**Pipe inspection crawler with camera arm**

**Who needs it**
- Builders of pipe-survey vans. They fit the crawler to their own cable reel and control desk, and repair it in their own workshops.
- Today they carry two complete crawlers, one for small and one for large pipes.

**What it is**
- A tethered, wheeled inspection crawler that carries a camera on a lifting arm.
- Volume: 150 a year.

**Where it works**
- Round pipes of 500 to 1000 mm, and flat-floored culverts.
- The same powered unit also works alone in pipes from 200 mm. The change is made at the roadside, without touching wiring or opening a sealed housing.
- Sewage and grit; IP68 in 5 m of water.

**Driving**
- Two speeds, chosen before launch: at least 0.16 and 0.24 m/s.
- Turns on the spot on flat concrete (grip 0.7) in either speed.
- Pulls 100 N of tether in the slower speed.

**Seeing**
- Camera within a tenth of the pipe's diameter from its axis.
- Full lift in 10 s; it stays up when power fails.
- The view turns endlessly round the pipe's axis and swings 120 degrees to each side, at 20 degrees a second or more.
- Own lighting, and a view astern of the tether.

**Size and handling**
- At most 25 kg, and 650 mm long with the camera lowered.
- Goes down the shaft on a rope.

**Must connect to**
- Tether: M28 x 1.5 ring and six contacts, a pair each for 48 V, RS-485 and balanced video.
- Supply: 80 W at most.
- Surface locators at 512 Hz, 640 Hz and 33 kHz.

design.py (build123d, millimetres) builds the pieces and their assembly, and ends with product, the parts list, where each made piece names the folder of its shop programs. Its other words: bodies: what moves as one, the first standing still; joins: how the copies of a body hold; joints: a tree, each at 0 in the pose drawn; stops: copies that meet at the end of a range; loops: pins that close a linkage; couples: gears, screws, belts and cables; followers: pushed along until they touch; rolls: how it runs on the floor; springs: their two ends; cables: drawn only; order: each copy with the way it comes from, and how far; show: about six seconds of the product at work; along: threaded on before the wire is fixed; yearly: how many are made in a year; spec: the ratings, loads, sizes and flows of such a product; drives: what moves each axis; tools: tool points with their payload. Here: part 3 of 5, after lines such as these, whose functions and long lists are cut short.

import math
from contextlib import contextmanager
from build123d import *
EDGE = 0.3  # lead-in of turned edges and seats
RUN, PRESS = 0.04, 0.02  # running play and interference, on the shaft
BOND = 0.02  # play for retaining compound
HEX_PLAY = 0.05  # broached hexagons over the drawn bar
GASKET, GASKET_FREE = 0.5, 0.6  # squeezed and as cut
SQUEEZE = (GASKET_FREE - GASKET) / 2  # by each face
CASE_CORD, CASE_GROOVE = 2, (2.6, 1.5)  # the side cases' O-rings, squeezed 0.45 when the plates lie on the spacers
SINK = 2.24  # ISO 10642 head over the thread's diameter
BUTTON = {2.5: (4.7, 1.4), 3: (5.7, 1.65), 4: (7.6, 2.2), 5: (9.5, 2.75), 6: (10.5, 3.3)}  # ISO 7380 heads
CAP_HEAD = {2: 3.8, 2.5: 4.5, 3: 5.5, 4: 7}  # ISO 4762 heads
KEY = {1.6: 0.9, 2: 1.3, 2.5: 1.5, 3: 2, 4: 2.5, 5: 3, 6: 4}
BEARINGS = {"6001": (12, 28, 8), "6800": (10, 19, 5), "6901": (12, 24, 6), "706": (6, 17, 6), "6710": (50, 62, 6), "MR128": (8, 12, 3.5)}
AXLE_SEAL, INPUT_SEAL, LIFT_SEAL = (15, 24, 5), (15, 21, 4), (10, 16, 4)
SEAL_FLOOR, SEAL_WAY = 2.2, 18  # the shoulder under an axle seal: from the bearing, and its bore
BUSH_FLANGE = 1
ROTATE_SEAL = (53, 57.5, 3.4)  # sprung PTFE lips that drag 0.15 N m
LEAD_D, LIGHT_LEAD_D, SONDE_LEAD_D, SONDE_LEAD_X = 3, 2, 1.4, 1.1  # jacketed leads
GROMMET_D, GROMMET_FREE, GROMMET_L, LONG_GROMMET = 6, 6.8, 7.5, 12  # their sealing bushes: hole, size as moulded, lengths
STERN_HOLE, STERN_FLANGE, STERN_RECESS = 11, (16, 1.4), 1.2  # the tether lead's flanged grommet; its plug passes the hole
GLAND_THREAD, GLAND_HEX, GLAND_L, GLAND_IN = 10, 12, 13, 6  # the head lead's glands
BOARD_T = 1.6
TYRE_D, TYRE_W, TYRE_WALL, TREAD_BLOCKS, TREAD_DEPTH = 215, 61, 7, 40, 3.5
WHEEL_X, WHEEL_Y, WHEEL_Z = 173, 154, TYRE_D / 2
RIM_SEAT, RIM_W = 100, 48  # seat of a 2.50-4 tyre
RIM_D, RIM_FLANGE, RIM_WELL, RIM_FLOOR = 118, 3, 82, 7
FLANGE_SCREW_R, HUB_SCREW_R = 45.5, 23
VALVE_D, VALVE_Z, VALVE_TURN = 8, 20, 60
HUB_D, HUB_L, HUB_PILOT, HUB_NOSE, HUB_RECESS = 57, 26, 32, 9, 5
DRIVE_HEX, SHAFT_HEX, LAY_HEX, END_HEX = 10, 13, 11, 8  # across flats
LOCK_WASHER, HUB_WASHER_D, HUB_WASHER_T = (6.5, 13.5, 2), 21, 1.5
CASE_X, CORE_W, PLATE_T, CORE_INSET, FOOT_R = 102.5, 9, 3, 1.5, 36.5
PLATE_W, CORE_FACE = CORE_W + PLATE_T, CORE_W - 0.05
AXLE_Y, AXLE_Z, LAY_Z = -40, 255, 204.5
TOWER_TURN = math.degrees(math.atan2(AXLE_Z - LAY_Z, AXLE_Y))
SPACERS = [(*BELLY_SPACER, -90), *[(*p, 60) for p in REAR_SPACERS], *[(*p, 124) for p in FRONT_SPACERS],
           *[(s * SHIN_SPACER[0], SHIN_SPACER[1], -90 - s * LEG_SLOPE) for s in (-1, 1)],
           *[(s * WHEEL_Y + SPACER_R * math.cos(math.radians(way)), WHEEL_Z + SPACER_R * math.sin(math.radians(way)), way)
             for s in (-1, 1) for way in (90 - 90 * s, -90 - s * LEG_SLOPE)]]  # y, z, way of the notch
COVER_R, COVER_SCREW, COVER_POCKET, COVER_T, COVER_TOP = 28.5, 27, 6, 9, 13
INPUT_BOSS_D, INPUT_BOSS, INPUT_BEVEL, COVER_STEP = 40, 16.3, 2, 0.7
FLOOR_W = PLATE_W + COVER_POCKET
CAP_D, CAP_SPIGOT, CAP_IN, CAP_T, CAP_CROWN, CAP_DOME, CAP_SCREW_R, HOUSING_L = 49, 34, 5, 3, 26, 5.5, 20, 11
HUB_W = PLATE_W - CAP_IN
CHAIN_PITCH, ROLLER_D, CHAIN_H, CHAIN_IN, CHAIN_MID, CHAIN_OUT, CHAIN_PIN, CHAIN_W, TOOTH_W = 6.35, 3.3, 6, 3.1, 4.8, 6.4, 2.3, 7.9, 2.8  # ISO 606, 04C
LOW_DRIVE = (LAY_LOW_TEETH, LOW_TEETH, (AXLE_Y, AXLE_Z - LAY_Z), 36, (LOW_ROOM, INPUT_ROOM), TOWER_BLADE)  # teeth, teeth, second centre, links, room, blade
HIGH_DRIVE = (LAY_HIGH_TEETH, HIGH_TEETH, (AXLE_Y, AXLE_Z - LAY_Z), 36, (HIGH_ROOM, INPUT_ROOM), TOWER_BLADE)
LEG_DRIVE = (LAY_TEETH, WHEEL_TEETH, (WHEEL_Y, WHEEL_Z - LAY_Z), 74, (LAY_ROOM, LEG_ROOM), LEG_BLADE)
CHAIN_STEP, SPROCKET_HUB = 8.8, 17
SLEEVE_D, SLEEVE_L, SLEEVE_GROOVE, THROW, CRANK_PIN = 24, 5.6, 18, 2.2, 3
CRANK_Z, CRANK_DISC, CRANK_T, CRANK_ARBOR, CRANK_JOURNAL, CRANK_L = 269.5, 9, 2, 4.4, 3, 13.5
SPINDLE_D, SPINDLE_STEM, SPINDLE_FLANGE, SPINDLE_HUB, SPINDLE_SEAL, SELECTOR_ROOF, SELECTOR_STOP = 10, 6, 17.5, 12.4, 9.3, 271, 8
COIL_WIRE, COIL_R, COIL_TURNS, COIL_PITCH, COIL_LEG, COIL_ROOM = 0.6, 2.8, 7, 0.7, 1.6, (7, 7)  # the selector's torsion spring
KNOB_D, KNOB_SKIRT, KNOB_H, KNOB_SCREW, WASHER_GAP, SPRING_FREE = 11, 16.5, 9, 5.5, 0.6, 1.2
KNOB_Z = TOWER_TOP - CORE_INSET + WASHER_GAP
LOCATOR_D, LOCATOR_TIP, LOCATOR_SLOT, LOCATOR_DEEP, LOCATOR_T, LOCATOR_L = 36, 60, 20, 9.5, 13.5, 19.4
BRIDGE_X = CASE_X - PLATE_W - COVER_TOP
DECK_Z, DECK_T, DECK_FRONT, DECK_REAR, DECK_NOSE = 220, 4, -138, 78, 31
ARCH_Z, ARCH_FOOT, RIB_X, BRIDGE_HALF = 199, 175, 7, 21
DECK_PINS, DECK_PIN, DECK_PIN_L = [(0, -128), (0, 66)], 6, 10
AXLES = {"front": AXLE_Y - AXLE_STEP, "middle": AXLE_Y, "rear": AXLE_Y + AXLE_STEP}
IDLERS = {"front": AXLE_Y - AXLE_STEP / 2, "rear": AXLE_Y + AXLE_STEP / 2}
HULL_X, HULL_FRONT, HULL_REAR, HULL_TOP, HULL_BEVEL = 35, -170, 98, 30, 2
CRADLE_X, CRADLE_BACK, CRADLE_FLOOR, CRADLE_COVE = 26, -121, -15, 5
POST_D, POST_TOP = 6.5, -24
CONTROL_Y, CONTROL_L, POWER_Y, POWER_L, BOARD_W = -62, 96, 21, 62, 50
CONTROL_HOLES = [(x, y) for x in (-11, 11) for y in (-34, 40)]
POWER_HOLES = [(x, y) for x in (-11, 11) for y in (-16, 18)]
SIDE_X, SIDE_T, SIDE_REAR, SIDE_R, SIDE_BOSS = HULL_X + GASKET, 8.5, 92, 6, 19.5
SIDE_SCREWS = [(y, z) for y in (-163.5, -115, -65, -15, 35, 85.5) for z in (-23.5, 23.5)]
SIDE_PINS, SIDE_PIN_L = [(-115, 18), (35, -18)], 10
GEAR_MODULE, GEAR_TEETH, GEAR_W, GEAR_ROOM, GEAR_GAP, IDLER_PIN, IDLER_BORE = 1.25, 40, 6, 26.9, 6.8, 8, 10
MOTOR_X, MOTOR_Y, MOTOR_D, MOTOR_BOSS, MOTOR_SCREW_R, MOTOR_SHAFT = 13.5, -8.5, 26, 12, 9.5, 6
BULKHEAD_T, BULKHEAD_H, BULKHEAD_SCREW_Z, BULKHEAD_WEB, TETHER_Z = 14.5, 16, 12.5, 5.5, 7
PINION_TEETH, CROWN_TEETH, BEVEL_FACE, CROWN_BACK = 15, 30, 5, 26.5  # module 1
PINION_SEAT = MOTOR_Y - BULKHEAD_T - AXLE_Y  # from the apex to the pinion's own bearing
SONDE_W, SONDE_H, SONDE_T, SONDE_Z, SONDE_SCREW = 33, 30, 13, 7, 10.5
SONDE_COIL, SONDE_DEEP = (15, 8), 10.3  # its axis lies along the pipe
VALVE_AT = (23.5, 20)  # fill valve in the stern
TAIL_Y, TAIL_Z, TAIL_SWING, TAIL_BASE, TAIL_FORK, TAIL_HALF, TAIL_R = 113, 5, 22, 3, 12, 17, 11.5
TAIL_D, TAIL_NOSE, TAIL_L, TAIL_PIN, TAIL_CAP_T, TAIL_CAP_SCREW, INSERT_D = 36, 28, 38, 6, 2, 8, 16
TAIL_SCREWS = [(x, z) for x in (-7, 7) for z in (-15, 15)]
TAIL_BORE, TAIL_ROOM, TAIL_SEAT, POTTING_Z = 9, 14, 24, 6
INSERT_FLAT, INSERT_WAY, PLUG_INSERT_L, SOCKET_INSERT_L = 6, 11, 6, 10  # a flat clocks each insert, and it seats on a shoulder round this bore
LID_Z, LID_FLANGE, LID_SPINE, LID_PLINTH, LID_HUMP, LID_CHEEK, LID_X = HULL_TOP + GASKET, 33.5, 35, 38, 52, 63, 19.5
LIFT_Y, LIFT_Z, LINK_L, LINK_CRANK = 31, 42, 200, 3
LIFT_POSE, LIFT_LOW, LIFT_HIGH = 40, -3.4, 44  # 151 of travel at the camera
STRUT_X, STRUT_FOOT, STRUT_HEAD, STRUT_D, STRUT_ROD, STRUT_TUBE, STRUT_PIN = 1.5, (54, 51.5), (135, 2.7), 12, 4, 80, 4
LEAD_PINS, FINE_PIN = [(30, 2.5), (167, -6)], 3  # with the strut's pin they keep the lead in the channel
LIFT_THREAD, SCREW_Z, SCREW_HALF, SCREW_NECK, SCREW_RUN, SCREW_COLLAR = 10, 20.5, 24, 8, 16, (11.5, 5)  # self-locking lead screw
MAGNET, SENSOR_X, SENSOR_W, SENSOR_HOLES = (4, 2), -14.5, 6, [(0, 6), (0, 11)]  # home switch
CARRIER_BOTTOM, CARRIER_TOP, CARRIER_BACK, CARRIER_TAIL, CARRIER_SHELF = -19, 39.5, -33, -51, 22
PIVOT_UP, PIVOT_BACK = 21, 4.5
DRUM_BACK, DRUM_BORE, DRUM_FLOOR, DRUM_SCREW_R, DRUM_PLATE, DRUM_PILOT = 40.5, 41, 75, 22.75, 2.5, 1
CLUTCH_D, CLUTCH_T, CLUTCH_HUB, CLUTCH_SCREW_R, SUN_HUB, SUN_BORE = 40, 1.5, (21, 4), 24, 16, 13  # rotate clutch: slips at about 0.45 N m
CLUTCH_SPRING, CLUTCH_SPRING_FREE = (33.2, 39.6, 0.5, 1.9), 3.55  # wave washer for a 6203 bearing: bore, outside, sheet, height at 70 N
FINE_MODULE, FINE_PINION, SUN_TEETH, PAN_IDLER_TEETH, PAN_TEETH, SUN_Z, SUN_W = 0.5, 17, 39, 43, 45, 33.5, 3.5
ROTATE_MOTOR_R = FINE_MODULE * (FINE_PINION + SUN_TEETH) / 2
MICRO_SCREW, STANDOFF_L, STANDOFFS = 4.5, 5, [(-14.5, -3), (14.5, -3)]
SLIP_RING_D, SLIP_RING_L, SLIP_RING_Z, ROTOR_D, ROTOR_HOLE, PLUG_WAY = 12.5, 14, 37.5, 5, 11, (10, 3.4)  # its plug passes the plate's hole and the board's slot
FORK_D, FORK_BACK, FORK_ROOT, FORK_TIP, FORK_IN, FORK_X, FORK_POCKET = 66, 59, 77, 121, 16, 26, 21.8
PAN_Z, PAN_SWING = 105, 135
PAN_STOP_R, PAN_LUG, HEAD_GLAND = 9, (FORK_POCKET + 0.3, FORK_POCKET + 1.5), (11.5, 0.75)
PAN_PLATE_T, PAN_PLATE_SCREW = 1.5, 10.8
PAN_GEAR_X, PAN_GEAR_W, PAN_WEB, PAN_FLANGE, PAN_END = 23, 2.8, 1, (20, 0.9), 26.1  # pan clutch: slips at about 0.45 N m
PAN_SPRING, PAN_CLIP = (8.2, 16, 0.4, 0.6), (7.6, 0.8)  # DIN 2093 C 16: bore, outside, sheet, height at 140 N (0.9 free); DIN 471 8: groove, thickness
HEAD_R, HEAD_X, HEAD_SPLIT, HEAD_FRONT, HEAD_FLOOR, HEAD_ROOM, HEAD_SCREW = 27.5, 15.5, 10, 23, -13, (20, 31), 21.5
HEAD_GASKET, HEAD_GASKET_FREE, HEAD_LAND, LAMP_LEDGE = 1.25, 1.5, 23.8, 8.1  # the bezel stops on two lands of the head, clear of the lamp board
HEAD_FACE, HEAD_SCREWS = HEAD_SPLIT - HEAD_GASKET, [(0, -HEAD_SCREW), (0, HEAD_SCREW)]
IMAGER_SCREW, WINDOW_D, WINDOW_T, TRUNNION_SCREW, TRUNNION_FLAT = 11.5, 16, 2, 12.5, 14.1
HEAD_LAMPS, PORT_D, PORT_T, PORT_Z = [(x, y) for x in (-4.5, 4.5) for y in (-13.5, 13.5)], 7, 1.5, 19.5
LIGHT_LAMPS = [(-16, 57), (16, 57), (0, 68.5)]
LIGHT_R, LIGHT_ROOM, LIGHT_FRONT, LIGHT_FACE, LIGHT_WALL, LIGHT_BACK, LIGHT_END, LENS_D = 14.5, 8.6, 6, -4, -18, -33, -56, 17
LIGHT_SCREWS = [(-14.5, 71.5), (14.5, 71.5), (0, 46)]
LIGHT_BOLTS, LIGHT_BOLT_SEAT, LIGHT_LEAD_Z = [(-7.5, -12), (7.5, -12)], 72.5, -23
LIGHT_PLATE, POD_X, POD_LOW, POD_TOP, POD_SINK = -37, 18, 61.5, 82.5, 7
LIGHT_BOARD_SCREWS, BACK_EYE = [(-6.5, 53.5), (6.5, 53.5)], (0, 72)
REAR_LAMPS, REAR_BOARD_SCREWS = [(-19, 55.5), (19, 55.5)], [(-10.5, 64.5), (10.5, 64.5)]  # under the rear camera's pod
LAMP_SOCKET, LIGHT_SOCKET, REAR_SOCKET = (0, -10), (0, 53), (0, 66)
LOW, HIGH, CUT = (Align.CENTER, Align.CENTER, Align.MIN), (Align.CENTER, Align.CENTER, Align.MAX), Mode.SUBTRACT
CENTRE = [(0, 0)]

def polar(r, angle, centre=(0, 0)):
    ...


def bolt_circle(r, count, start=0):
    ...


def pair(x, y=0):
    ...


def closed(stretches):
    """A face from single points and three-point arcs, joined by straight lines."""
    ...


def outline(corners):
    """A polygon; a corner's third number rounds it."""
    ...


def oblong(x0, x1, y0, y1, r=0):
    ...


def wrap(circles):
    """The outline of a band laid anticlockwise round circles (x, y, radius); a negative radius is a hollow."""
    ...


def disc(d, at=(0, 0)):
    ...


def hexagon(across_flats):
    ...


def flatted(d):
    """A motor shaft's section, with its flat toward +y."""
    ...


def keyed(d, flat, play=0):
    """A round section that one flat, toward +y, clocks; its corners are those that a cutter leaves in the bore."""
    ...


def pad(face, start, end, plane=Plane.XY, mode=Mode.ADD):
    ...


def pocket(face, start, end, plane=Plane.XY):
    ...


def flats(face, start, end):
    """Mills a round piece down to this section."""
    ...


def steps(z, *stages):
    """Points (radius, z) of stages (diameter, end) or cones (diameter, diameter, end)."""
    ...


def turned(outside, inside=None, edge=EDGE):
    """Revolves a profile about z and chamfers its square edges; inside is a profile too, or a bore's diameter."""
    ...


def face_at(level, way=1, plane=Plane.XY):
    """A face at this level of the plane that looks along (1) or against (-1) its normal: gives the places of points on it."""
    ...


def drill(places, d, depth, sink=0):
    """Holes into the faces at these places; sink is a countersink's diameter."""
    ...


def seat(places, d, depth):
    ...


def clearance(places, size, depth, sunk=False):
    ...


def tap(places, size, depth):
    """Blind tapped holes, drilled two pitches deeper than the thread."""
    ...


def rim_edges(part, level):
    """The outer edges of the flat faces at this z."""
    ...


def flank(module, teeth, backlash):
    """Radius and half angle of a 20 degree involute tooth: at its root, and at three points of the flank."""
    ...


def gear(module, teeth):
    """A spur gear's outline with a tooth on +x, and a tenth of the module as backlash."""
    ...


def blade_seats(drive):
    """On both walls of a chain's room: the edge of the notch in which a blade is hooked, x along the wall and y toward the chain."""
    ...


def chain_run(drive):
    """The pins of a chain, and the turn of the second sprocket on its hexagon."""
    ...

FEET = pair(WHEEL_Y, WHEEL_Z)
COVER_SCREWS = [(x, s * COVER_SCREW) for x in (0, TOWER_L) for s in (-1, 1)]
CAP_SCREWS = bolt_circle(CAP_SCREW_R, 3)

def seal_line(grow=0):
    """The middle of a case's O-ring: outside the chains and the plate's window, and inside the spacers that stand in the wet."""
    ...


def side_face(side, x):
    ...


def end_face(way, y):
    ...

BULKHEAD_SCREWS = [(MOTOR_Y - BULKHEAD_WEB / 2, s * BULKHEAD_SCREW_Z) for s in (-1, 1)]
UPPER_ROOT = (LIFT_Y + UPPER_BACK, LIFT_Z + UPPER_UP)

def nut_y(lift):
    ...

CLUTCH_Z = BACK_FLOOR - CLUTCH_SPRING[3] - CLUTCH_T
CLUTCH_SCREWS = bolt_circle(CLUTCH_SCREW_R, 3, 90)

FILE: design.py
def plug_way():
    long, wide = PLUG_WAY
    return wrap([(*p, wide / 2) for p in pair((long - wide) / 2)])


def make_drum_plate():
    with BuildPart() as plate:
        turned(steps(-DRUM_PLATE, (53.5, 0), (DRUM_BORE - 0.06, DRUM_PILOT)), steps(-DRUM_PLATE, (ROTOR_HOLE + 1, ROTOR_HOLE, 1 - DRUM_PLATE), (ROTOR_HOLE, DRUM_PILOT)))
        back, thick = face_at(-DRUM_PLATE, -1), DRUM_PLATE + DRUM_PILOT
        drill(back([(0, -ROTATE_MOTOR_R)]), 4.2, thick)
        clearance(back(pair(MICRO_SCREW, -ROTATE_MOTOR_R)), 1.6, thick, sunk=True)
        clearance(back(bolt_circle(DRUM_SCREW_R, 4, 45)), 2, thick)
        drill(back(STANDOFFS), 2, thick)
    return plate.part


def make_sun_gear():
    shoulder = CLUTCH_Z + CLUTCH_HUB[1]
    with BuildPart() as sun:
        turned(steps(CLUTCH_Z, (SUN_HUB + 2 * PRESS, shoulder), (17.6, SUN_Z - 1)))
        pad(disc(17.6), SUN_Z - 2, SUN_Z)
        pad(gear(FINE_MODULE, SUN_TEETH), SUN_Z, SUN_Z + SUN_W)
        seat(face_at(SUN_Z + SUN_W)(CENTRE), SUN_BORE, 20)
    return sun.part


def make_clutch_disc():
    """Carries the sun gear, and slips in the camera's back before a knock on the fork can strip the gearhead."""
    hub, length = CLUTCH_HUB
    with BuildPart() as clutch:
        turned(steps(CLUTCH_Z, (CLUTCH_D - 2 * RUN, CLUTCH_Z + CLUTCH_T), (hub, CLUTCH_Z + length)), SUN_HUB)
    return clutch.part


def make_clutch_ring():
    with BuildPart() as ring:
        pad(wrap([circle for k in range(3) for circle in ((*CLUTCH_SCREWS[k], 3.5), (0, 0, CLUTCH_D / 2 + 2.5))]) - disc(CLUTCH_SPRING[0]), 0, CLUTCH_T)
        clearance(face_at(CLUTCH_T)(CLUTCH_SCREWS), 2.5, CLUTCH_T)
    return ring.part


def make_camera_pinion():
    with BuildPart() as pinion:
        pad(gear(FINE_MODULE, FINE_PINION) - flatted(3.04), 0, SUN_W)
    return pinion.part


def make_pan_idler():
    with BuildPart() as idler:
        pad(gear(FINE_MODULE, PAN_IDLER_TEETH) - disc(3.05), 0, FORK_X - FORK_POCKET - 0.2)
    return idler.part


def make_pan_gear():
    """Free on its trunnion; a disc spring in its recess presses its rim on the trunnion's flange."""
    end = PAN_GEAR_X + PAN_GEAR_W
    with BuildPart() as wheel:
        pad(gear(FINE_MODULE, PAN_TEETH) - disc(BEARINGS["MR128"][0]), PAN_GEAR_X, end)
        drill(face_at(end)(CENTRE), PAN_SPRING[1] + 1, PAN_GEAR_W - PAN_WEB)
        drill(face_at(PAN_GEAR_X, -1)(CENTRE), PAN_SPRING[1], 0.15)
    return wheel.part


PAN_CLIP_X = PAN_GEAR_X + PAN_WEB + PAN_SPRING[3]


def make_pan_trunnion():
    bore, start, (flange, thick), (groove, clip) = BEARINGS["MR128"][0], HEAD_ROOM[0] / 2, PAN_FLANGE, PAN_CLIP
    with BuildPart() as trunnion:
        turned(steps(start, (bore - 2 * EDGE, bore - BOND, start + EDGE), (bore - BOND, FORK_POCKET), (bore + 1, PAN_GEAR_X - thick), (flange, PAN_GEAR_X),
                     (bore - RUN, PAN_CLIP_X - 0.1), (groove, PAN_CLIP_X + clip), (bore - RUN, PAN_END)), edge=0)
        pocket(oblong(-bore, 0.5 - bore / 2, -bore, bore), start, TRUNNION_FLAT)
    return trunnion.part


def make_wire_trunnion():
    """Its lug meets the stop pin 2 degrees past each end of the pan range."""
    bore, start, reach = BEARINGS["MR128"][0], HEAD_ROOM[0] / 2, PAN_STOP_R + 1.5
    free = PAN_SWING + 2 + math.degrees(math.asin(FINE_PIN / 2 / PAN_STOP_R))
    blend = math.degrees(math.asin(2.2 / 7.3))
    with BuildPart() as trunnion:
        turned(steps(start, (bore - BOND, FORK_POCKET), (bore + 1, PAN_LUG[0]), (2 * reach, PAN_LUG[1])), 4.5)
        flats(wrap([(0, 0, 5), (*polar(7.3, free - blend), -2.2), (*polar(20, free + 3), 1), (*polar(20, -free - 3), 1), (*polar(7.3, blend - free), -2.2)]), *PAN_LUG)
        pocket(oblong(-bore, 0.5 - bore / 2, -bore, bore), start, TRUNNION_FLAT)
    return trunnion.part


def make_pan_motor_plate():
    top = face_at(PAN_PLATE_T)
    with BuildPart() as plate:
        pad(oblong(-14.1, 14.1, -5.6, 5.6, 2.5), 0, PAN_PLATE_T)
        drill(top(CENTRE), 4.2, PAN_PLATE_T)
        clearance(top(pair(MICRO_SCREW)), 1.6, PAN_PLATE_T, sunk=True)
        clearance(top(pair(PAN_PLATE_SCREW)), 2, PAN_PLATE_T)
    return plate.part


def lamp_board_outline(play=0):
    return oblong(-9.8 - play, 9.8 + play, -17.5 - play, 17.5 + play, 3.5 + play)


def head_blank():
    with BuildPart() as blank:
        Sphere(HEAD_R, rotation=(0, 90, 0))
        Box(2 * HEAD_X, 3 * HEAD_R, 3 * HEAD_R, mode=Mode.INTERSECT)
        for side in (-1, 1):
            drill(side_face(side, HEAD_X)(CENTRE), *HEAD_GLAND)
            seat(side_face(side, HEAD_X - HEAD_GLAND[1])(CENTRE), BEARINGS["MR128"][0], HEAD_X)
    return blank.part


def make_camera_head():
    blank, (wide, high) = head_blank(), HEAD_ROOM
    with BuildPart() as head:
        add(blank)
        pocket(disc(3 * HEAD_R), HEAD_SPLIT, 2 * HEAD_R)
        pocket(oblong(-HEAD_R, HEAD_R, -HEAD_LAND, HEAD_LAND), HEAD_FACE, HEAD_SPLIT)
        pocket(oblong(-wide / 2, wide / 2, -high / 2, high / 2, 3.7), HEAD_FLOOR, HEAD_SPLIT)
        pocket(lamp_board_outline(0.2), LAMP_LEDGE, HEAD_SPLIT)
        tap(face_at(HEAD_FLOOR)([(0, -IMAGER_SCREW), (0, IMAGER_SCREW)]), 2, 4.5)
        tap(face_at(HEAD_FACE)(HEAD_SCREWS), 2, 4.5)
        drill(face_at(HEAD_FACE)(pair(TRUNNION_SCREW)), 3, HEAD_FACE)
    return head.part


def make_head_gasket():
    """40 Shore A, so that the two screws draw the bezel down onto its lands."""
    with BuildPart() as gasket:
        with BuildSketch():
            Circle(math.sqrt(HEAD_R ** 2 - HEAD_SPLIT ** 2))
            Rectangle(2 * HEAD_X, 2 * HEAD_LAND - 0.4, mode=Mode.INTERSECT)
            add(lamp_board_outline(0.4), mode=CUT)
        extrude(amount=HEAD_GASKET_FREE)
        clearance(face_at(HEAD_GASKET_FREE)(HEAD_SCREWS), 2, HEAD_GASKET_FREE)
    return gasket.part


def bezel_blank():
    with BuildPart() as blank:
        Sphere(HEAD_R)
        pad(disc(3 * HEAD_R), HEAD_SPLIT, HEAD_FRONT, mode=Mode.INTERSECT)
        drill(face_at(HEAD_FRONT)(CENTRE), WINDOW_D, WINDOW_T + 2, WINDOW_D + 4)
        drill(face_at(HEAD_FRONT)(CENTRE), 13, HEAD_FRONT)
    return blank.part

def make_head_bezel():
    blank = bezel_blank()
    with BuildPart() as bezel:
        add(blank)
        Box(2 * HEAD_X, 3 * HEAD_R, 3 * HEAD_R, mode=Mode.INTERSECT)
        front = face_at(HEAD_FRONT)
        drill(front(HEAD_LAMPS), PORT_D, HEAD_FRONT - PORT_Z)
        drill(front(HEAD_LAMPS), PORT_D - 1.2, HEAD_FRONT)
        drill(front(HEAD_SCREWS), 4.2, HEAD_FRONT - HEAD_SPLIT - 2)
        clearance(front(HEAD_SCREWS), 2, HEAD_FRONT)
    return bezel.part


# ======== light head
def light_outline(r):
    return wrap([(*p, r) for p in LIGHT_LAMPS])


LIGHT_FOOT = LIGHT_LAMPS[0][1] - LIGHT_R


def make_light_body():
    with BuildPart() as body:
        pad(light_outline(LIGHT_R), LIGHT_BACK + GASKET, LIGHT_FACE)
        pocket(light_outline(LIGHT_ROOM), LIGHT_BACK, LIGHT_WALL)
        front = face_at(LIGHT_FACE)
        tap(front(LIGHT_SCREWS), 2.5, 5.7)
        tap(face_at(LIGHT_BACK + GASKET, -1)(LIGHT_SCREWS), 2.5, 4.5)
        tap(front(LIGHT_BOARD_SCREWS), 2, 4.2)
        drill(front([LIGHT_SOCKET, REAR_SOCKET]), 8, LIGHT_FACE - LIGHT_WALL)
        clearance(end_face(-1, LIGHT_FOOT)(LIGHT_BOLTS), 4, LIGHT_BOLT_SEAT - LIGHT_FOOT)
        drill(end_face(-1, LIGHT_BOLT_SEAT)(LIGHT_BOLTS), 7.5, LIGHT_R)
        drill(end_face(-1, LIGHT_FOOT)([(0, LIGHT_LEAD_Z)]), GROMMET_D, LIGHT_R - LIGHT_ROOM)
    return body.part


def make_light_gasket():
    with BuildPart() as gasket:
        pad(light_outline(LIGHT_R) - light_outline(LIGHT_ROOM), 0, GASKET_FREE)
        clearance(face_at(GASKET_FREE)(LIGHT_SCREWS), 2.5, GASKET_FREE)
    return gasket.part


def make_light_bezel():
    with BuildPart() as bezel:
        pad(light_outline(LIGHT_R), LIGHT_FACE + GASKET, LIGHT_FRONT)
        chamfer(rim_edges(bezel, LIGHT_FRONT), 0.8)
        pocket(light_outline(LIGHT_ROOM), LIGHT_FACE, LIGHT_FACE + 4)
        thick, front = LIGHT_FRONT - LIGHT_FACE, face_at(LIGHT_FRONT)
        drill(face_at(LIGHT_FACE, -1)(LIGHT_LAMPS), LENS_D, thick - 1)
        drill(front(LIGHT_LAMPS), LENS_D - 2, thick)
        drill(front(LIGHT_SCREWS), 4.8, 2.7)
        clearance(front(LIGHT_SCREWS), 2.5, thick)
    return bezel.part


def make_light_back():
    with BuildPart() as back:
        pad(light_outline(LIGHT_R), LIGHT_PLATE, LIGHT_BACK)
        pad(oblong(-POD_X, POD_X, POD_LOW, POD_TOP, 4), LIGHT_END, LIGHT_BACK)  # pod of the rear-view camera
        chamfer(rim_edges(back, LIGHT_END), 0.5)
        end = face_at(LIGHT_END, -1)
        drill(face_at(LIGHT_BACK)([BACK_EYE]), 15.5, LIGHT_BACK - LIGHT_END - 6)
        drill(end([BACK_EYE]), WINDOW_D, WINDOW_T)
        drill(end([BACK_EYE]), 13, 6)
        drill(face_at(LIGHT_PLATE, -1)(REAR_LAMPS), PORT_D, PORT_T)
        drill(face_at(LIGHT_PLATE, -1)(REAR_LAMPS), PORT_D - 1.2, LIGHT_BACK - LIGHT_PLATE)
        tap(face_at(LIGHT_BACK)(REAR_BOARD_SCREWS), 2, 4.2)
        drill(end(LIGHT_SCREWS[:2]), 4.8, POD_SINK)
        clearance(end(LIGHT_SCREWS), 2.5, LIGHT_BACK - LIGHT_END)
    return back.part


def make_light_pad():
    thick = LIGHT_FOOT - CARRIER_TOP
    with BuildPart() as foot:
        pad(oblong(-15, 15, 3, -CARRIER_BACK, 6), 0, thick)
        clearance(face_at(thick)([(x, -z) for x, z in LIGHT_BOLTS]), 4, thick)
        drill(face_at(thick)([(0, -LIGHT_LEAD_Z)]), GROMMET_FREE + 0.3, thick)
    return foot.part


# ======== circuit boards
def board(shape, holes=(), size=2):
    with BuildPart() as laminate:
        pad(shape, 0, BOARD_T)
        if holes:
            clearance(face_at(BOARD_T)(holes), size, BOARD_T)
    return laminate.part


def make_control_board():
    return board(oblong(-BOARD_W / 2, BOARD_W / 2, -CONTROL_L / 2, CONTROL_L / 2, 6), CONTROL_HOLES, 2.5)


def make_power_board():
    return board(oblong(-BOARD_W / 2, BOARD_W / 2, -POWER_L / 2, POWER_L / 2, 6), POWER_HOLES, 2.5)


def make_camera_board():
    return board((disc(DRUM_BORE - 1) & oblong(-DRUM_BORE, DRUM_BORE, -8, DRUM_BORE)) - plug_way(), STANDOFFS)


def make_lamp_board():
    return board(lamp_board_outline() - disc(12.6))


def make_light_board():
    return board(light_outline(LIGHT_ROOM - 0.6), LIGHT_BOARD_SCREWS)


def make_rear_lamp_board():
    return board((light_outline(LIGHT_ROOM - 0.6) & oblong(-30, 30, 0, BACK_EYE[1] - 4)) - disc(15.5, BACK_EYE), REAR_BOARD_SCREWS)


# ======== bought parts
def make_screw(standard, d, length):
    tip = [(0, -length), (0.39 * d, -length), (d / 2, 0.11 * d - length)]
    if standard == "ISO7380":
        wide, top = BUTTON[d]
        head = [[(d / 2, 0)], [(wide / 2, 0)], [(wide / 2, 0.15 * top), (0.39 * wide, 0.66 * top), (0.22 * wide, top)]]
    elif standard == "ISO4762":
        wide, top = CAP_HEAD[d], d
        head = [[(d / 2, 0)], [(wide / 2, 0)], [(wide / 2, 0.9 * top)], [(0.46 * wide, top)]]
    elif standard == "ISO4026":
        top, head = 0, [[(d / 2, 0)]]
    else:
        top, head = 0, [[(d / 2, (1 - SINK) * d / 2)], [(SINK * d / 2, 0)]]
    with BuildPart() as screw:
        revolve(Plane.XZ * closed([*[[p] for p in tip], *head, [(0, top)]]), Axis.Z)
        pocket(hexagon(d / 2 if standard == "ISO4026" else KEY[d]), top - 0.4 * d, top)
    return screw.part


def make_tube(bore, outside, length, edge=0):
    with BuildPart() as tube:
        turned(steps(0, (outside, length)), bore, edge)
    return tube.part


def make_grommet(lead, length=GROMMET_L, holes=CENTRE):
    with BuildPart() as grommet:
        turned(steps(0, (GROMMET_FREE, length)), edge=0.5)
        drill(face_at(length)(holes), lead, length)
    return grommet.part


def make_stern_grommet():
    flange, thick = STERN_FLANGE
    with BuildPart() as grommet:
        turned(steps(-7, (STERN_HOLE + 0.6, 0), (flange, thick), (GROMMET_D - 0.2, TAIL_BASE - 0.2)), LEAD_D, 0.4)
    return grommet.part


def make_gland():
    with BuildPart() as gland:
        turned(steps(-GLAND_IN, (GLAND_THREAD, 0), (GLAND_HEX - 0.5, GLAND_L - 3), (GLAND_HEX - 0.5, 7, GLAND_L)))
        for start, end in ((0.5, 3.5), (5, GLAND_L - 4)):
            pad(hexagon(GLAND_HEX), start, end)
        drill(face_at(GLAND_L)(CENTRE), LEAD_D, GLAND_L + GLAND_IN)
    return gland.part


def make_home_switch():
    """Hangs from the lid beside the nut's magnet."""
    half = SENSOR_W / 2
    with BuildPart() as switch:
        pad(oblong(-half, half, -3.5, SENSOR_HOLES[1][1] + 2.5, 0.5), -2.5, 0)
        pad(oblong(-half, half, -3.5, 3.5, 0.5), SCREW_Z - LID_Z - 3, -2.5)
        clearance(face_at(0)(SENSOR_HOLES), 2, 2.5)
    return switch.part


def make_inner_ring(number):
    bore, outside, width = BEARINGS[number]
    return make_tube(bore, bore + 0.32 * (outside - bore), width)


def make_outer_ring(number):
    bore, outside, width = BEARINGS[number]
    return make_tube(bore + 0.32 * (outside - bore) + 0.06, outside, width, EDGE)


def make_seal(bore, outside, width):
    r, h = bore / 2, (outside - bore) / 2
    section = [(0, 0), (0.95, 0), (1, 0.1), (1, 0.9), (0.95, 1), (0.72, 1), (0.72, 0.3), (0.4, 0.3), (0.4, 0.9), (0.2, 0.9), (0, 0.8), (0, 0.65), (0.15, 0.3), (0, 0.12)]
    with BuildPart() as seal:  # dust lip at z = 0; the sprung lip and the open side face the pressure
        revolve(Plane.XZ * outline([(r + a * h, -b * width) for a, b in section]), Axis.Z)
    return seal.part


def make_rotate_seal():
    bore, outside, width = ROTATE_SEAL
    section = [(0.1, 0), (0.25, 0), (0.25, 0.7), (0.75, 0.7), (0.75, 0), (1, 0), (1, 1), (0.1, 1), (0.1, 0.5), (0, 0.3), (0, 0.1)]
    with BuildPart() as seal:  # open toward the water
        revolve(Plane.XZ * outline([((bore + a * (outside - bore)) / 2, -b * width) for a, b in section]), Axis.Z)
    return seal.part


def make_wave_spring(bore, outside, sheet, height):
    wave = (height - sheet) / 2
    rims = [Edge.make_spline([(*polar(d / 2, a), wave + wave * math.cos(math.radians(3 * a))) for a in range(0, 360, 10)], periodic=True) for d in (bore, outside)]
    with BuildPart() as spring:
        extrude(Face.make_surface_from_curves(*rims), sheet, dir=(0, 0, 1))
    return spring.part


def make_disc_spring(bore, outside, sheet, height):
    with BuildPart() as spring:
        revolve(Plane.XZ * outline([(outside / 2, 0), (outside / 2, sheet), (bore / 2, height), (bore / 2, height - sheet)]), Axis.Z)
    return spring.part


def make_circlip(groove, thick):
    lug = -groove / 2 - 3.2
    with BuildPart() as clip:
        pad(disc(groove + 2.4, (0, 0.3)) + oblong(-3.3, 3.3, lug, 0, 1) - disc(groove) - oblong(-0.9, 0.9, lug, 0), 0, thick)
        drill(face_at(thick)(pair(2.1, lug + 1.4)), 1.2, thick)
    return clip.part


def make_selector_coil():
    """Its legs stand along the axis, in holes of crank and spindle."""
    room, bend = COIL_ROOM[1], 20
    height = COIL_PITCH * (COIL_TURNS - bend / 180)
    turns = Pos(0, 0, (room - height) / 2) * Rot(0, 0, 180 + bend) * Edge.make_helix(COIL_PITCH, height, COIL_R)
    low, high, up = Vector(-COIL_R, 0, 0), Vector(-COIL_R, 0, room), Vector(0, 0, 1)
    path = Wire([Edge.make_line(low - up * COIL_LEG, low), Edge.make_spline([low, turns @ 0], [up, turns % 0]), turns,
                 Edge.make_spline([turns @ 1, high], [turns % 1, up]), Edge.make_line(high, high + up * COIL_LEG)])
    with BuildPart() as coil:
        sweep(Pos(0, 0, -COIL_LEG) * disc(COIL_WIRE, (-COIL_R, 0)), path)
    return coil.part


def make_o_ring(bore, cord):
    with BuildPart() as ring:
        Torus((bore + cord) / 2, cord / 2)
    return ring.part


def make_case_o_ring():
    path = seal_line().outer_wire()
    with BuildPart() as ring:
        sweep(Plane(path @ 0, UP, path % 0) * disc(CASE_CORD), path)
    return ring.part


def make_flanged_bush(bore, outside, length, flange):
    with BuildPart() as bush:
        turned(steps(BUSH_FLANGE - length, (outside, 0), (flange, BUSH_FLANGE)), bore, 0.2)
    return bush.part


def tyre_section(inset):
    r, w = TYRE_D / 2 - inset, TYRE_W / 2 - 0.6 * inset
    bead, lip, shoulder = RIM_W / 2 - inset, RIM_D / 2 + 0.3, (TYRE_D / 2 - 7.5 - 0.75 * inset, 21.5 - 0.65 * inset)
    mirrored = (shoulder[0], -shoulder[1])
    return Plane.XZ * closed([[(RIM_SEAT / 2, -bead)], [(lip, -bead), (79, -w), mirrored], [mirrored, (r, 0), shoulder],
                              [shoulder, (79, w), (lip, bead)], [(RIM_SEAT / 2, bead)]])


def make_tyre():
    r = TYRE_D / 2
    with BuildPart() as tyre:
        revolve(tyre_section(0), Axis.Z)
        for z, sag in ((-12, 2.3), (0, 0), (12, 2.3)):
            revolve(Plane.XZ * oblong(r - sag - TREAD_DEPTH, r + 1, z - 1.3, z + 1.3), Axis.Z, mode=CUT)
        middle = [(r - 3, 0.5), (r + 1, 0.5), (r + 1, 11.5), (r - 5, 11.5)]
        shoulder = [(r - 5.3, 12.5), (r + 1, 12.5), (r + 1, TYRE_W), (r - 17, TYRE_W), (r - 17, 26), (r - 10, 19.5)]
        for row, (side, section) in enumerate(((-1, shoulder), (-1, middle), (1, middle), (1, shoulder))):  # four staggered rows of blocks
            groove = Solid.extrude(Plane.XZ.offset(2.5) * outline([(x, side * z) for x, z in section]), (0, 5, 0))
            with PolarLocations(0, TREAD_BLOCKS, (row + 0.5) * 180 / TREAD_BLOCKS):
                add(groove, mode=CUT)
        revolve(tyre_section(TYRE_WALL), Axis.Z, mode=CUT)
    return tyre.part


def make_inner_tube():
    with BuildPart() as tube:
        revolve(tyre_section(TYRE_WALL), Axis.Z)
        revolve(tyre_section(TYRE_WALL + 1.5) & Plane.XZ * oblong(RIM_SEAT / 2 + 1.2, TYRE_D, -TYRE_W, TYRE_W), Axis.Z, mode=CUT)
    return tube.part


def make_stem(outside, inside=None):
    with BuildPart() as stem:
        turned(outside, inside)
    return stem.part


def make_standoff():
    with BuildPart() as standoff:
        pad(hexagon(4), 0, STANDOFF_L)
        pad(disc(2), -3, 0)
        drill(face_at(STANDOFF_L)(CENTRE), 2, 3.5)
    return standoff.part


def make_chain(drive):
    pins, _ = chain_run(drive)
    links = list(zip(pins, pins[1:] + pins[:1]))
    with BuildPart() as chain:
        with Locations(*pins):
            Cylinder(ROLLER_D / 2, CHAIN_IN)
            Cylinder(CHAIN_PIN / 2, CHAIN_W)
        for first, inside, outside in ((0, CHAIN_IN, CHAIN_MID), (1, CHAIN_MID, CHAIN_OUT)):
            r = CHAIN_H / 2 - 0.3 * first
            plates = [wrap([(*a, r), (*b, r)]) for a, b in links[first::2]]
            add([Solid.extrude(Pos(0, 0, z) * plate, (0, 0, (outside - inside) / 2)) for plate in plates for z in (-outside / 2, inside / 2)])
    return chain.part


def bevel_gear(teeth, mate, hub, back):
    """Module 1; the pitch cone's apex is the origin."""
    cone, distance = math.atan2(teeth, mate), math.hypot(teeth, mate) / 2
    virtual, inner = teeth / 2 / math.cos(cone), 1 - BEVEL_FACE / distance
    curve = flank(1, 2 * virtual, 0.14)
    curve = [(curve[0][0] - 0.3, curve[0][1]), *curve[1:]]

    def on_back_cone(r, half):
        rise, across = polar(r, half, (-virtual, 0))
        return Vector(teeth / 2 + rise * math.cos(cone), across, mate / 2 - rise * math.sin(cone))

    section = [on_back_cone(r, -h) for r, h in curve] + [on_back_cone(r, h) for r, h in curve[::-1]]
    tooth = Solid.make_loft([Wire.make_polygon([p * share for p in section]) for share in (inner + 0.01, 0.99)], ruled=True)
    root, heel = on_back_cone(virtual - 1.25, 0), on_back_cone(virtual - 2.2, 0)
    heel = [(heel.X, heel.Z), (hub / 2, heel.Z)] if heel.X > hub / 2 else [(hub / 2, heel.Z)]
    revolve(Plane.XZ * outline([(0, root.Z * inner + 0.6), (root.X * inner - 0.8, root.Z * inner + 0.6), (root.X * inner, root.Z * inner), (root.X, root.Z),
                                *heel, (hub / 2, back), (0, back)]), Axis.Z)
    with PolarLocations(0, teeth):
        add(tooth)


def make_bevel_pinion():
    bore, _, width = BEARINGS["6901"]
    with BuildPart() as pinion:
        bevel_gear(PINION_TEETH, CROWN_TEETH, bore + 2, PINION_SEAT)
        pad(disc(bore + PRESS / 2), PINION_SEAT, PINION_SEAT + width)  # m5
        pocket(flatted(MOTOR_SHAFT + RUN), 0, 30)
    return pinion.part


def make_crown_gear():
    with BuildPart() as crown:
        bevel_gear(CROWN_TEETH, PINION_TEETH, 16, CROWN_BACK - MOTOR_X)
        pocket(hexagon(END_HEX + HEX_PLAY), 0, 30)
    return crown.part


def make_gearmotor(d, lengths, boss, shaft, screws, size):
    head, motor, encoder = lengths
    with BuildPart() as case:
        turned(steps(-sum(lengths), (d - 3, -head - motor), (d - 0.3, -head), (d, 0), (boss - BOND, 2)), steps(-sum(lengths), (0, -6), (shaft + 0.06, 2)))
        drill(face_at(0)(screws), size, 5)
        pocket(oblong(-5, 5, -2, 2), -sum(lengths), 3 - sum(lengths))  # six-way socket
    return case.part


def make_motor_shaft(d, inside, length):
    with BuildPart() as shaft:
        turned(steps(-inside, (d, length)), edge=0.2)
        pocket(oblong(-d, d, d / 2 - 0.5, d), d - 2, length)
    return shaft.part


def make_micro_motor():
    with BuildPart() as motor:
        Box(12, 10, 9, align=HIGH)  # gearhead
        pad(disc(12) & oblong(-6, 6, -5, 5), -24, -9)
        pad(disc(5), -26, -24)
        pad(oblong(-6, 6, -5, 5), -27, -26)  # encoder board
        pad(disc(7.6), -32, -27)
        pad(disc(4), 0, 0.8)
        drill(face_at(0.8)(CENTRE), 3.06, 4.8)
        drill(face_at(0)(pair(MICRO_SCREW)), 1.6, 2.2)
    return motor.part


STRUT_TOP = polar(math.hypot(*STRUT_HEAD), 180 - LIFT_POSE - LINK_CRANK - math.degrees(math.atan2(STRUT_HEAD[1], STRUT_HEAD[0])), UPPER_ROOT)


def strut_eye():
    pad(wrap([(0, 0, 4), (0, 7, 3)]), -2, 2, Plane.YZ)
    pocket(disc(STRUT_PIN + RUN), -2, 2, Plane.YZ)


def make_strut_tube():
    with BuildPart() as tube:
        turned(steps(8, (STRUT_D, STRUT_TUBE - 14), (STRUT_D - 1, STRUT_TUBE - 13), (STRUT_D, STRUT_TUBE)), steps(8, (0, 20), (STRUT_ROD + RUN, STRUT_TUBE)))
        strut_eye()
    return tube.part


def make_strut_rod():
    with BuildPart() as rod:
        pad(disc(STRUT_ROD), 6, 88)
        strut_eye()
    return rod.part


def make_insert(pins):
    """Six contacts and a key; z = 0 is the mating face. Pins and key have pointed tips, and the sockets funnels."""
    contacts = [*bolt_circle(4, 5, 90), (0, 0)]
    with BuildPart() as insert:
        pad(keyed(INSERT_D, INSERT_FLAT, BOND), 0, PLUG_INSERT_L if pins else -SOCKET_INSERT_L)
        chamfer(insert.edges().group_by(Axis.Z)[-1 if pins else 0], EDGE)
        if pins:
            for section, length in [(oblong(-1, 1, -6.7, -5.3), 4), *[(disc(1, p), 5) for p in contacts]]:
                pad(section, 0, -length)
            chamfer(rim_edges(insert, -4) + rim_edges(insert, -5), EDGE)
        else:
            drill(face_at(0)(contacts), 1.3, 5.5, 2.3)
            pocket(oblong(-1.25, 1.25, -6.9, -5.1), -4.5, 0)
    return insert.part


def make_imager():
    with BuildPart() as imager:
        pad(oblong(-9, 9, -14.5, 14.5, 3.5), 0, 2.5)
        pad(oblong(-7, 7, -7, 7, 1), 2.5, 10)
        pad(disc(12), 10, 30)  # M12 lens
        drill(face_at(30)(CENTRE), 5, 2.5, 9.5)
        clearance(face_at(2.5)([(0, -IMAGER_SCREW), (0, IMAGER_SCREW)]), 2, 2.5)
    return imager.part


def make_lamp_lens():
    top = LIGHT_FRONT - 1 - LIGHT_FACE - BOARD_T
    with BuildPart() as lens:
        turned(steps(0.1, (8, LENS_D - 0.1, top - 2), (LENS_D - 0.1, top)), steps(0.1, (6, 3), (0, top)), 0)
    return lens.part


# ======== where each copy sits, in the order of assembly
PLACES, SCREWS, BODIES, JOINS, STEPS, NAMED = {}, {}, {"frame": []}, [], [[]], {}
SIDES = {1: "left", -1: "right"}
UP, DOWN, AHEAD, ASTERN = (0, 0, 1), (0, 0, -1), (0, -1, 0), (0, 1, 0)
TRACTOR = Pos(0, 0, AXLE_Z)
LINK_TURN = 180 - LIFT_POSE - LINK_CRANK
LOWER_FOOT = (LIFT_Y, AXLE_Z + LIFT_Z)
UPPER_FOOT = (UPPER_ROOT[0], AXLE_Z + UPPER_ROOT[1])
LOWER_HEAD, UPPER_HEAD = [polar(LINK_L, 180 - LIFT_POSE, foot) for foot in (LOWER_FOOT, UPPER_FOOT)]
CAMERA = Plane((0, LOWER_HEAD[0] - PIVOT_BACK, LOWER_HEAD[1] - PIVOT_UP), (1, 0, 0), AHEAD).location
HEAD = CAMERA * Pos(0, 0, PAN_Z)
STRUT_ENDS = [Vector(0, y, AXLE_Z + z) + (STRUT_X, 0, 0) for y, z in (STRUT_FOOT, STRUT_TOP)]


def across(side, x, y, z, turn=0, out=1):
    """On an axis across the crawler, looking outward (or inward); turn counts from +y toward +z."""
    return Plane((side * x, y, z), (0, *polar(1, turn)), (side * out, 0, 0)).location


def upright(side, x, thick, z=0):
    """For a plate that is drawn in side view."""
    return across(1, min(side * x, side * (x + thick)), 0, z)


def lengthwise(x, y, z, way=1, turn=0):
    """On an axis along the tractor, the piece's y up."""
    return TRACTOR * Plane((x, y, z), (-way, 0, 0), (0, way, 0)).location * Rot(0, 0, turn)


def at(place, z, points=CENTRE, way=1):
    return [place * p for p in face_at(z, way)(points)]


def enter(name, places, body):
    copies = []
    for place in places if isinstance(places, list) else [places]:
        PLACES.setdefault(name, []).append(place)
        copies.append(f"{name}-{len(PLACES[name])}")
    BODIES.setdefault(body, []).extend(copies)
    return copies


def step(copies, way, travel=60, **how):
    STEPS[-1].append({"put": copies, **(how or ({"from": list(way), "travel": travel} if STEPS[-1] else {}))})


def fit(name, places, body="frame", on=None, join="press", way=1, travel=60, **how):
    """Puts copies in one step. way: where they come from; 1 and -1 mean along and against their own z."""
    copies = enter(name, places, body)
    step(copies, Plane(PLACES[name][-1]).z_dir * way if way in (1, -1) else way, travel, **how)
    JOINS.extend([copy, on, join] for copy in copies if on)
    return copies[0]


def screw(standard, d, length, places, body="frame"):
    kind = {"ISO7380": "Button screw", "ISO4762": "Cap screw", "ISO4026": "Set screw"}.get(standard, "Countersunk screw")
    SCREWS[f"{kind} M{d}x{length}"] = (standard, d, length)
    return fit(f"{kind} M{d}x{length}", places, body, travel=length + 12)


def bearing(number, place, body, shaft, way=1, frame="frame", how="press"):
    """Goes onto its shaft, pushed by the inner ring; gives the outer one."""
    rings = enter(f"Bearing {number} inner ring", place, body) + enter(f"Bearing {number} outer ring", place, frame)
    step(rings, Plane(place).z_dir * way)
    JOINS.append([rings[0], shaft, how])
    return rings[1]


def join(copy, others, how="press"):
    JOINS.extend([other, copy, how] for other in others)


@contextmanager
def group(name, way, travel=80, **how):
    STEPS.append([])
    yield
    built = STEPS.pop()
    STEPS[-1].append({"group": name, "steps": built})
    step(["@" + name], way, travel, **how)


def build_bridge():
    with group("bridge", UP):  # TIG fillet welds
        deck = fit("Deck", Pos(0, 0, DECK_Z))
        arch = fit("Bridge arch", Plane.XZ.offset(-DECK_T / 2).location, on=deck, join="weld", way=DOWN)
        for side in SIDES:
            fit("Deck rib", upright(side, RIB_X - PLATE_T / 2, PLATE_T), on=deck, join="weld", way=DOWN)
            join(arch, [fit("Bridge flange", upright(side, BRIDGE_X - PLATE_T, PLATE_T, LAY_Z), on=deck, join="weld", way=DOWN)], "weld")
        fit("Deck pin", face_at(DECK_Z)(DECK_PINS), on=deck)


def build_selector(side, name):
    core = fit("Case core", upright(side, CASE_X, 0))
    for way in (-1, 1):  # grease keeps them in their grooves
        fit("Case O-ring", upright(side, CASE_X + way * (CORE_W + CORE_FACE - CASE_GROOVE[1]) / 2, 0), way=side * way)
    crank, body = Pos(side * CASE_X, AXLE_Y, CRANK_Z) * Rot(0, 0, 90 - 90 * side), f"{name} selector"
    knob = crank * Pos(0, 0, KNOB_Z - CRANK_Z)
    NAMED[name, "stop"] = fit("Selector stop pin", Pos(side * CASE_X, AXLE_Y - SELECTOR_STOP, CRANK_Z), on=core)
    with group(f"{name} spindle", None, path=[[0, 0, -22], [side * 40, 0, 0]]):
        NAMED[name, "crank"] = fit("Selector crank", crank, f"{name} crank")
        NAMED[name, "coil"] = fit("Selector coil", crank, body)
        NAMED[name, "spindle"] = fit("Selector spindle", crank, body)
        fit("Selector O-ring", at(crank, SPINDLE_SEAL), body)
    NAMED[name, "washer"] = fit("Selector spring", at(knob, -WASHER_GAP))
    NAMED[name, "knob"] = fit("Selector knob", knob, body)
    screw("ISO4026", 3, 3, knob * Pos(KNOB_D / 2, 0, KNOB_SCREW) * Rot(0, 90, 0), body)


def build_case(side, name):
    """Stacked up from the inner cover and packed with grease; retaining compound holds the inner bearings and takes the play out of the hexagons."""
    # The chains are riveted endless: each is laid round its two loose sprockets, and they are lowered in together
    outward, inward, drive, lay = (side, 0, 0), (-side, 0, 0), f"{name} drive", f"{name} layshaft"
    inlet, middle, track = (AXLE_Y, AXLE_Z), (0, LAY_Z), HUB_W + BEARINGS["6001"][2]
    wheels = {f"{name} front wheel": (FEET[0], 180 - chain_run(LEG_DRIVE)[1], -1), f"{name} rear wheel": (FEET[1], chain_run(LEG_DRIVE)[1], 1)}

    def on(w, centre, turn=0, out=1):
        return across(side, CASE_X + w, *centre, turn, out)

    def tension(piece, run, w, row=1):
        fit(piece, [on(w, middle, 90 - 90 * row, side * row) * place for place in blade_seats(run)], way=outward)

    cover, shafts = fit(f"{name.title()} inner cover", on(-PLATE_W, middle, TOWER_TURN, -1)), {}
    with group(f"{name} high stage", outward):
        high = [fit("High lay sprocket", on(-1.5 * CHAIN_STEP, middle), lay), fit("High sprocket", on(0, inlet, chain_run(HIGH_DRIVE)[1], -1), f"{name} high gear")]
        NAMED[name, "high"] = high, fit("High chain", upright(side, CASE_X - 1.5 * CHAIN_STEP, 0, LAY_Z), in_place="threaded")
        for body, piece, centre in ((lay, "Layshaft", middle), (drive, "Input shaft", inlet)):
            shafts[body] = fit(piece, on(0, centre), body)
            join(cover, [bearing("6800", on(-FLOOR_W, centre, out=-1), body, shafts[body])], "glue")
        join(shafts[lay], high[:1], "glue")
    tension("Tower blade", HIGH_DRIVE, -(CORE_W + FLOOR_W) / 2)
    fit("Cover gasket", on(SQUEEZE - PLATE_W, middle, TOWER_TURN, -1), way=outward)
    fit("Case plate", upright(side, CASE_X - PLATE_W, PLATE_T), way=outward)
    NAMED[name, "sleeve"] = fit("Sleeve", on(THROW, inlet), f"{name} sleeve")
    with group(f"{name} core", None, path=[[0, 0, 4], [side * 60, 0, 0]]):
        build_selector(side, name)
    fit("Tower spacer", at(on(0, middle, TOWER_TURN), 0, COVER_SCREWS))
    screw("ISO10642", 3, 16, at(on(-PLATE_W, middle, TOWER_TURN, -1), COVER_TOP, COVER_SCREWS))
    fit("Case spacer", [on(0, s[:2]) for s in SPACERS])
    screw("ISO7380", 4, 10, [on(-PLATE_W, s[:2], out=-1) for s in SPACERS])
    for body, (foot, turn, row) in wheels.items():
        fit("Cap gasket", on(SQUEEZE - PLATE_W, foot, out=-1))
        cap = fit("Bearing cap", on(-PLATE_W, foot, out=-1))
        screw("ISO10642", 3, 6, at(on(-PLATE_W, foot, out=-1), CAP_T, CAP_SCREWS))
        with group(f"{body} stage", outward):
            shafts[body] = fit("Wheel shaft", on(0, foot), body)
            join(cap, [bearing("6001", on(-HUB_W, foot, out=-1), body, shafts[body])], "glue")
            sprockets = [fit("Wheel sprocket", on(0, foot, turn, row), body, shafts[body], "glue", outward),
                         fit("Lay sprocket", on(row * CHAIN_STEP / 2, middle), lay, shafts[lay], "glue")]
            NAMED[body] = sprockets, fit("Leg chain", on(row * CHAIN_STEP / 2, middle, 90 - 90 * row, side * row), in_place="threaded")
            bearing("6001", on(HUB_W, foot), body, shafts[body])
        tension("Leg blade", LEG_DRIVE, 0, row)
    fit("Case plate", upright(side, CASE_X + CORE_W, PLATE_T), way=outward)
    screw("ISO7380", 4, 10, [on(PLATE_W, s[:2]) for s in SPACERS])
    for body, (foot, _, _) in wheels.items():
        fit("Cap gasket", on(PLATE_W - SQUEEZE, foot))
        housing = fit("Bearing housing", on(PLATE_W, foot))
        screw("ISO10642", 3, 6, at(on(PLATE_W, foot), CAP_T, CAP_SCREWS))
        fit("Axle seal", on(track + SEAL_FLOOR, foot, out=-1), on=housing, way=outward)  # the cases hold no pressure, so the sprung lips face the water
        fit("Seal track", on(track, foot), body, shafts[body], "glue")
    with group(f"{name} low stage", outward):
        low = [fit("Large lay sprocket", on(1.5 * CHAIN_STEP, middle), lay, shafts[lay], "glue"), fit("Low sprocket", on(0, inlet, chain_run(LOW_DRIVE)[1]), f"{name} low gear")]
        NAMED[name, "low"] = low, fit("Low chain", upright(side, CASE_X + 1.5 * CHAIN_STEP, 0, LAY_Z), in_place="threaded")
    tension("Tower blade", LOW_DRIVE, (CORE_W + FLOOR_W) / 2)
    for body, centre in ((drive, inlet), (lay, middle)):
        bearing("6800", on(FLOOR_W, centre), body, shafts[body])
    fit("Cover gasket", on(PLATE_W - SQUEEZE, middle, TOWER_TURN))
    fit("Outer cover", on(PLATE_W, middle, TOWER_TURN))
    screw("ISO7380", 3, 12, at(on(PLATE_W, middle, TOWER_TURN), COVER_T, COVER_SCREWS))
    fit("Input seal", on(INPUT_SEAL[2] - PLATE_W - INPUT_BOSS, inlet), on=cover, way=inward)
    fit("Locator", across(side, LOCATOR_TIP, *inlet), drive, shafts[drive], "glue", -1)  # the compound seals its hexagon
    screw("ISO10642", 5, 12, across(side, LOCATOR_TIP + LOCATOR_DEEP, *inlet, out=-1), drive)


def lock_wheel(place, body):
    fit("Lock washer", at(place, -LOCK_WASHER[2]), body)
    fit("Wheel lock", place, body)


def build_wheel(side, body, foot):
    rim = across(side, WHEEL_X - RIM_W / 2, *foot, 180)
    with group(body, (side, 0, 0)):
        barrel = fit("Rim", rim, body)
        tyre = enter("Tyre", at(rim, RIM_W / 2), body) + enter("Inner tube", at(rim, RIM_W / 2), body)
        step(tyre, (-side, 0, 0), 80)
        join(barrel, tyre[:1])
        fit("Tyre valve", rim * Rot(0, 0, VALVE_TURN) * Pos(RIM_SEAT / 2 - 0.2, 0, VALVE_Z) * Rot(0, -90, 0), body, barrel, travel=15)
        hub = fit("Wheel hub", at(rim, -HUB_L), body, way=-1)
        fit("Hub washer", at(rim, HUB_RECESS - HUB_L - HUB_WASHER_T), body, hub, "glue", -1)
        screw("ISO7380", 6, 16, at(rim, RIM_FLOOR, bolt_circle(HUB_SCREW_R, 3)), body)
        fit("Rim flange", at(rim, -RIM_FLANGE), body, way=-1)
        screw("ISO7380", 4, 10, at(rim, -RIM_FLANGE, bolt_circle(FLANGE_SCREW_R, 6, 30), -1), body)
    lock_wheel(at(rim, HUB_NOSE)[0], body)
    NAMED[body, "tyre"] = tyre[0]

def build_hull():
    hull, width = fit("Hull", TRACTOR), BEARINGS["6901"][2]
    for name, y, holes in (("Control board", CONTROL_Y, CONTROL_HOLES), ("Power board", POWER_Y, POWER_HOLES)):
        fit(name, TRACTOR * Pos(0, y, POST_TOP))
        screw("ISO7380", 2.5, 5, at(PLACES[name][0], BOARD_T, holes))
    axles = {}
    for side, name in SIDES.items():
        NAMED[name, "crown"] = fit("Crown gear", across(side, MOTOR_X, AXLE_Y, AXLE_Z), f"{name} drive", way=UP)
        for which, y in AXLES.items():
            body, piece = (f"{name} drive", "Middle axle") if y == AXLE_Y else (f"{name} {which} axle", "End axle")
            with group(f"{name} {which} shaft", (side, 0, 0)):
                axles[side, which] = fit(piece, across(side, 0, y, AXLE_Z), body), body
                join(hull, [bearing("6901", across(side, HULL_X - width, y, AXLE_Z), body, axles[side, which][0], -1)], "glue")
        join(axles[side, "middle"][0], [NAMED[name, "crown"]], "glue")  # retaining compound, here and on the other hexagons
    with group("motors", None, path=[[0, 4, 0], [0, 0, 70]]):
        bulkhead = fit("Bulkhead", lengthwise(0, MOTOR_Y, 0, -1))
        for side, name in SIDES.items():
            face, apex = lengthwise(side * MOTOR_X, MOTOR_Y, 0, -1, 90 - 90 * side), lengthwise(side * MOTOR_X, AXLE_Y, 0, 1, 90 - 90 * side)
            NAMED[name, "motor"] = enter("Drive motor", face, "frame") + enter("Drive motor shaft", face, f"{name} motor")
            step(NAMED[name, "motor"], ASTERN)
            screw("ISO4762", 2.5, 10, at(face, BULKHEAD_WEB, bolt_circle(MOTOR_SCREW_R, 4, 45)))
            with group(f"{name} pinion", AHEAD):  # slides on the motor's flat, so that its own bearing takes the thrust
                NAMED[name, "pinion"] = fit("Bevel pinion", apex, f"{name} motor")
                join(bulkhead, [bearing("6901", at(apex, PINION_SEAT)[0], f"{name} motor", NAMED[name, "pinion"])], "glue")
    for side, name in SIDES.items():
        screw("ISO10642", 3, 14, [across(side, HULL_X, y, AXLE_Z + z) for y, z in BULKHEAD_SCREWS])
        gear_x = HULL_X + (GEAR_GAP - GEAR_W) / 2
        for which, y in AXLES.items():
            axle, body = axles[side, which]
            NAMED[name, which, "gear"] = fit("Axle gear", across(side, gear_x, y, AXLE_Z), body, axle, "glue")
            bearing("6901", across(side, HULL_X + GEAR_GAP, y, AXLE_Z), body, axle)
        for which, y in IDLERS.items():
            fit("Idler pin", across(side, HULL_X - 5.5, y, AXLE_Z), on=hull)
            with group(f"{name} {which} idler", (side, 0, 0)):
                place = across(side, gear_x, y, AXLE_Z, 180 / GEAR_TEETH)
                NAMED[name, which, "idler"] = fit("Idler gear", place, f"{name} {which} idler")
                fit("Idler bush", at(place, -0.25), f"{name} {which} idler", NAMED[name, which, "idler"])
        fit("Side pin", at(across(side, HULL_X, 0, AXLE_Z), -SIDE_PIN_L / 2, SIDE_PINS), on=hull)
        fit("Side gasket", across(side, HULL_X - SQUEEZE, 0, AXLE_Z))
        cover = fit("Side cover", across(side, SIDE_X, 0, AXLE_Z))
        screw("ISO10642", 3, 14, at(PLACES["Side cover"][-1], SIDE_T, SIDE_SCREWS))
        fit("Axle seal", [across(side, SIDE_X + SIDE_BOSS, y, AXLE_Z) for y in AXLES.values()], on=cover)  # the sprung lips hold the hull's overpressure
        for which, y in AXLES.items():
            axle, body = axles[side, which]
            fit("Seal track", across(side, HULL_X + GEAR_GAP + width, y, AXLE_Z), body, axle, "glue")
    block = lengthwise(0, CRADLE_BACK, SONDE_Z, -1)
    fit("Twin lead seal", at(block, -GROMMET_L), on=hull)
    with group("transmitter", AHEAD):
        potted = fit("Sonde block", block)
        fit("Sonde coil", at(block, SONDE_DEEP - SONDE_COIL[1]), on=potted, join="glue", way=ASTERN)  # potted with its joints
    screw("ISO7380", 3, 16, at(block, SONDE_T - 2, pair(SONDE_SCREW)))
    stern, tail = lengthwise(0, HULL_REAR, TAIL_Z), lengthwise(0, TAIL_Y, TAIL_Z) * Rot(-TAIL_SWING, 0, 0)
    fit("Lead seal", stern, on=hull)
    fit("Tail bracket", stern)
    screw("ISO10642", 3, 8, at(stern, TAIL_BASE, TAIL_SCREWS))
    with group("tail", ASTERN):
        shell = fit("Tail shell", tail, "tail")
        insert = fit("Socket insert", at(tail, TAIL_SEAT + SOCKET_INSERT_L), "tail", shell, "glue")
        join(insert, [fit("Tail potting", tail, "tail", shell, "glue", in_place="poured")], "glue")
    for side in SIDES:
        NAMED["tail washer"] = fit("Wave washer", across(side, TAIL_FORK, TAIL_Y, AXLE_Z + TAIL_Z, out=-1), way=UP)
        fit("Tail cap", across(side, TAIL_HALF, TAIL_Y, AXLE_Z + TAIL_Z, 90))
        screw("ISO7380", 2.5, 6, at(PLACES["Tail cap"][-1], TAIL_CAP_T, pair(TAIL_CAP_SCREW)))
    fit("Fill valve", lengthwise(VALVE_AT[0], HULL_REAR, VALVE_AT[1]))


NUT = across(1, 0, nut_y(LIFT_POSE), AXLE_Z + SCREW_Z)
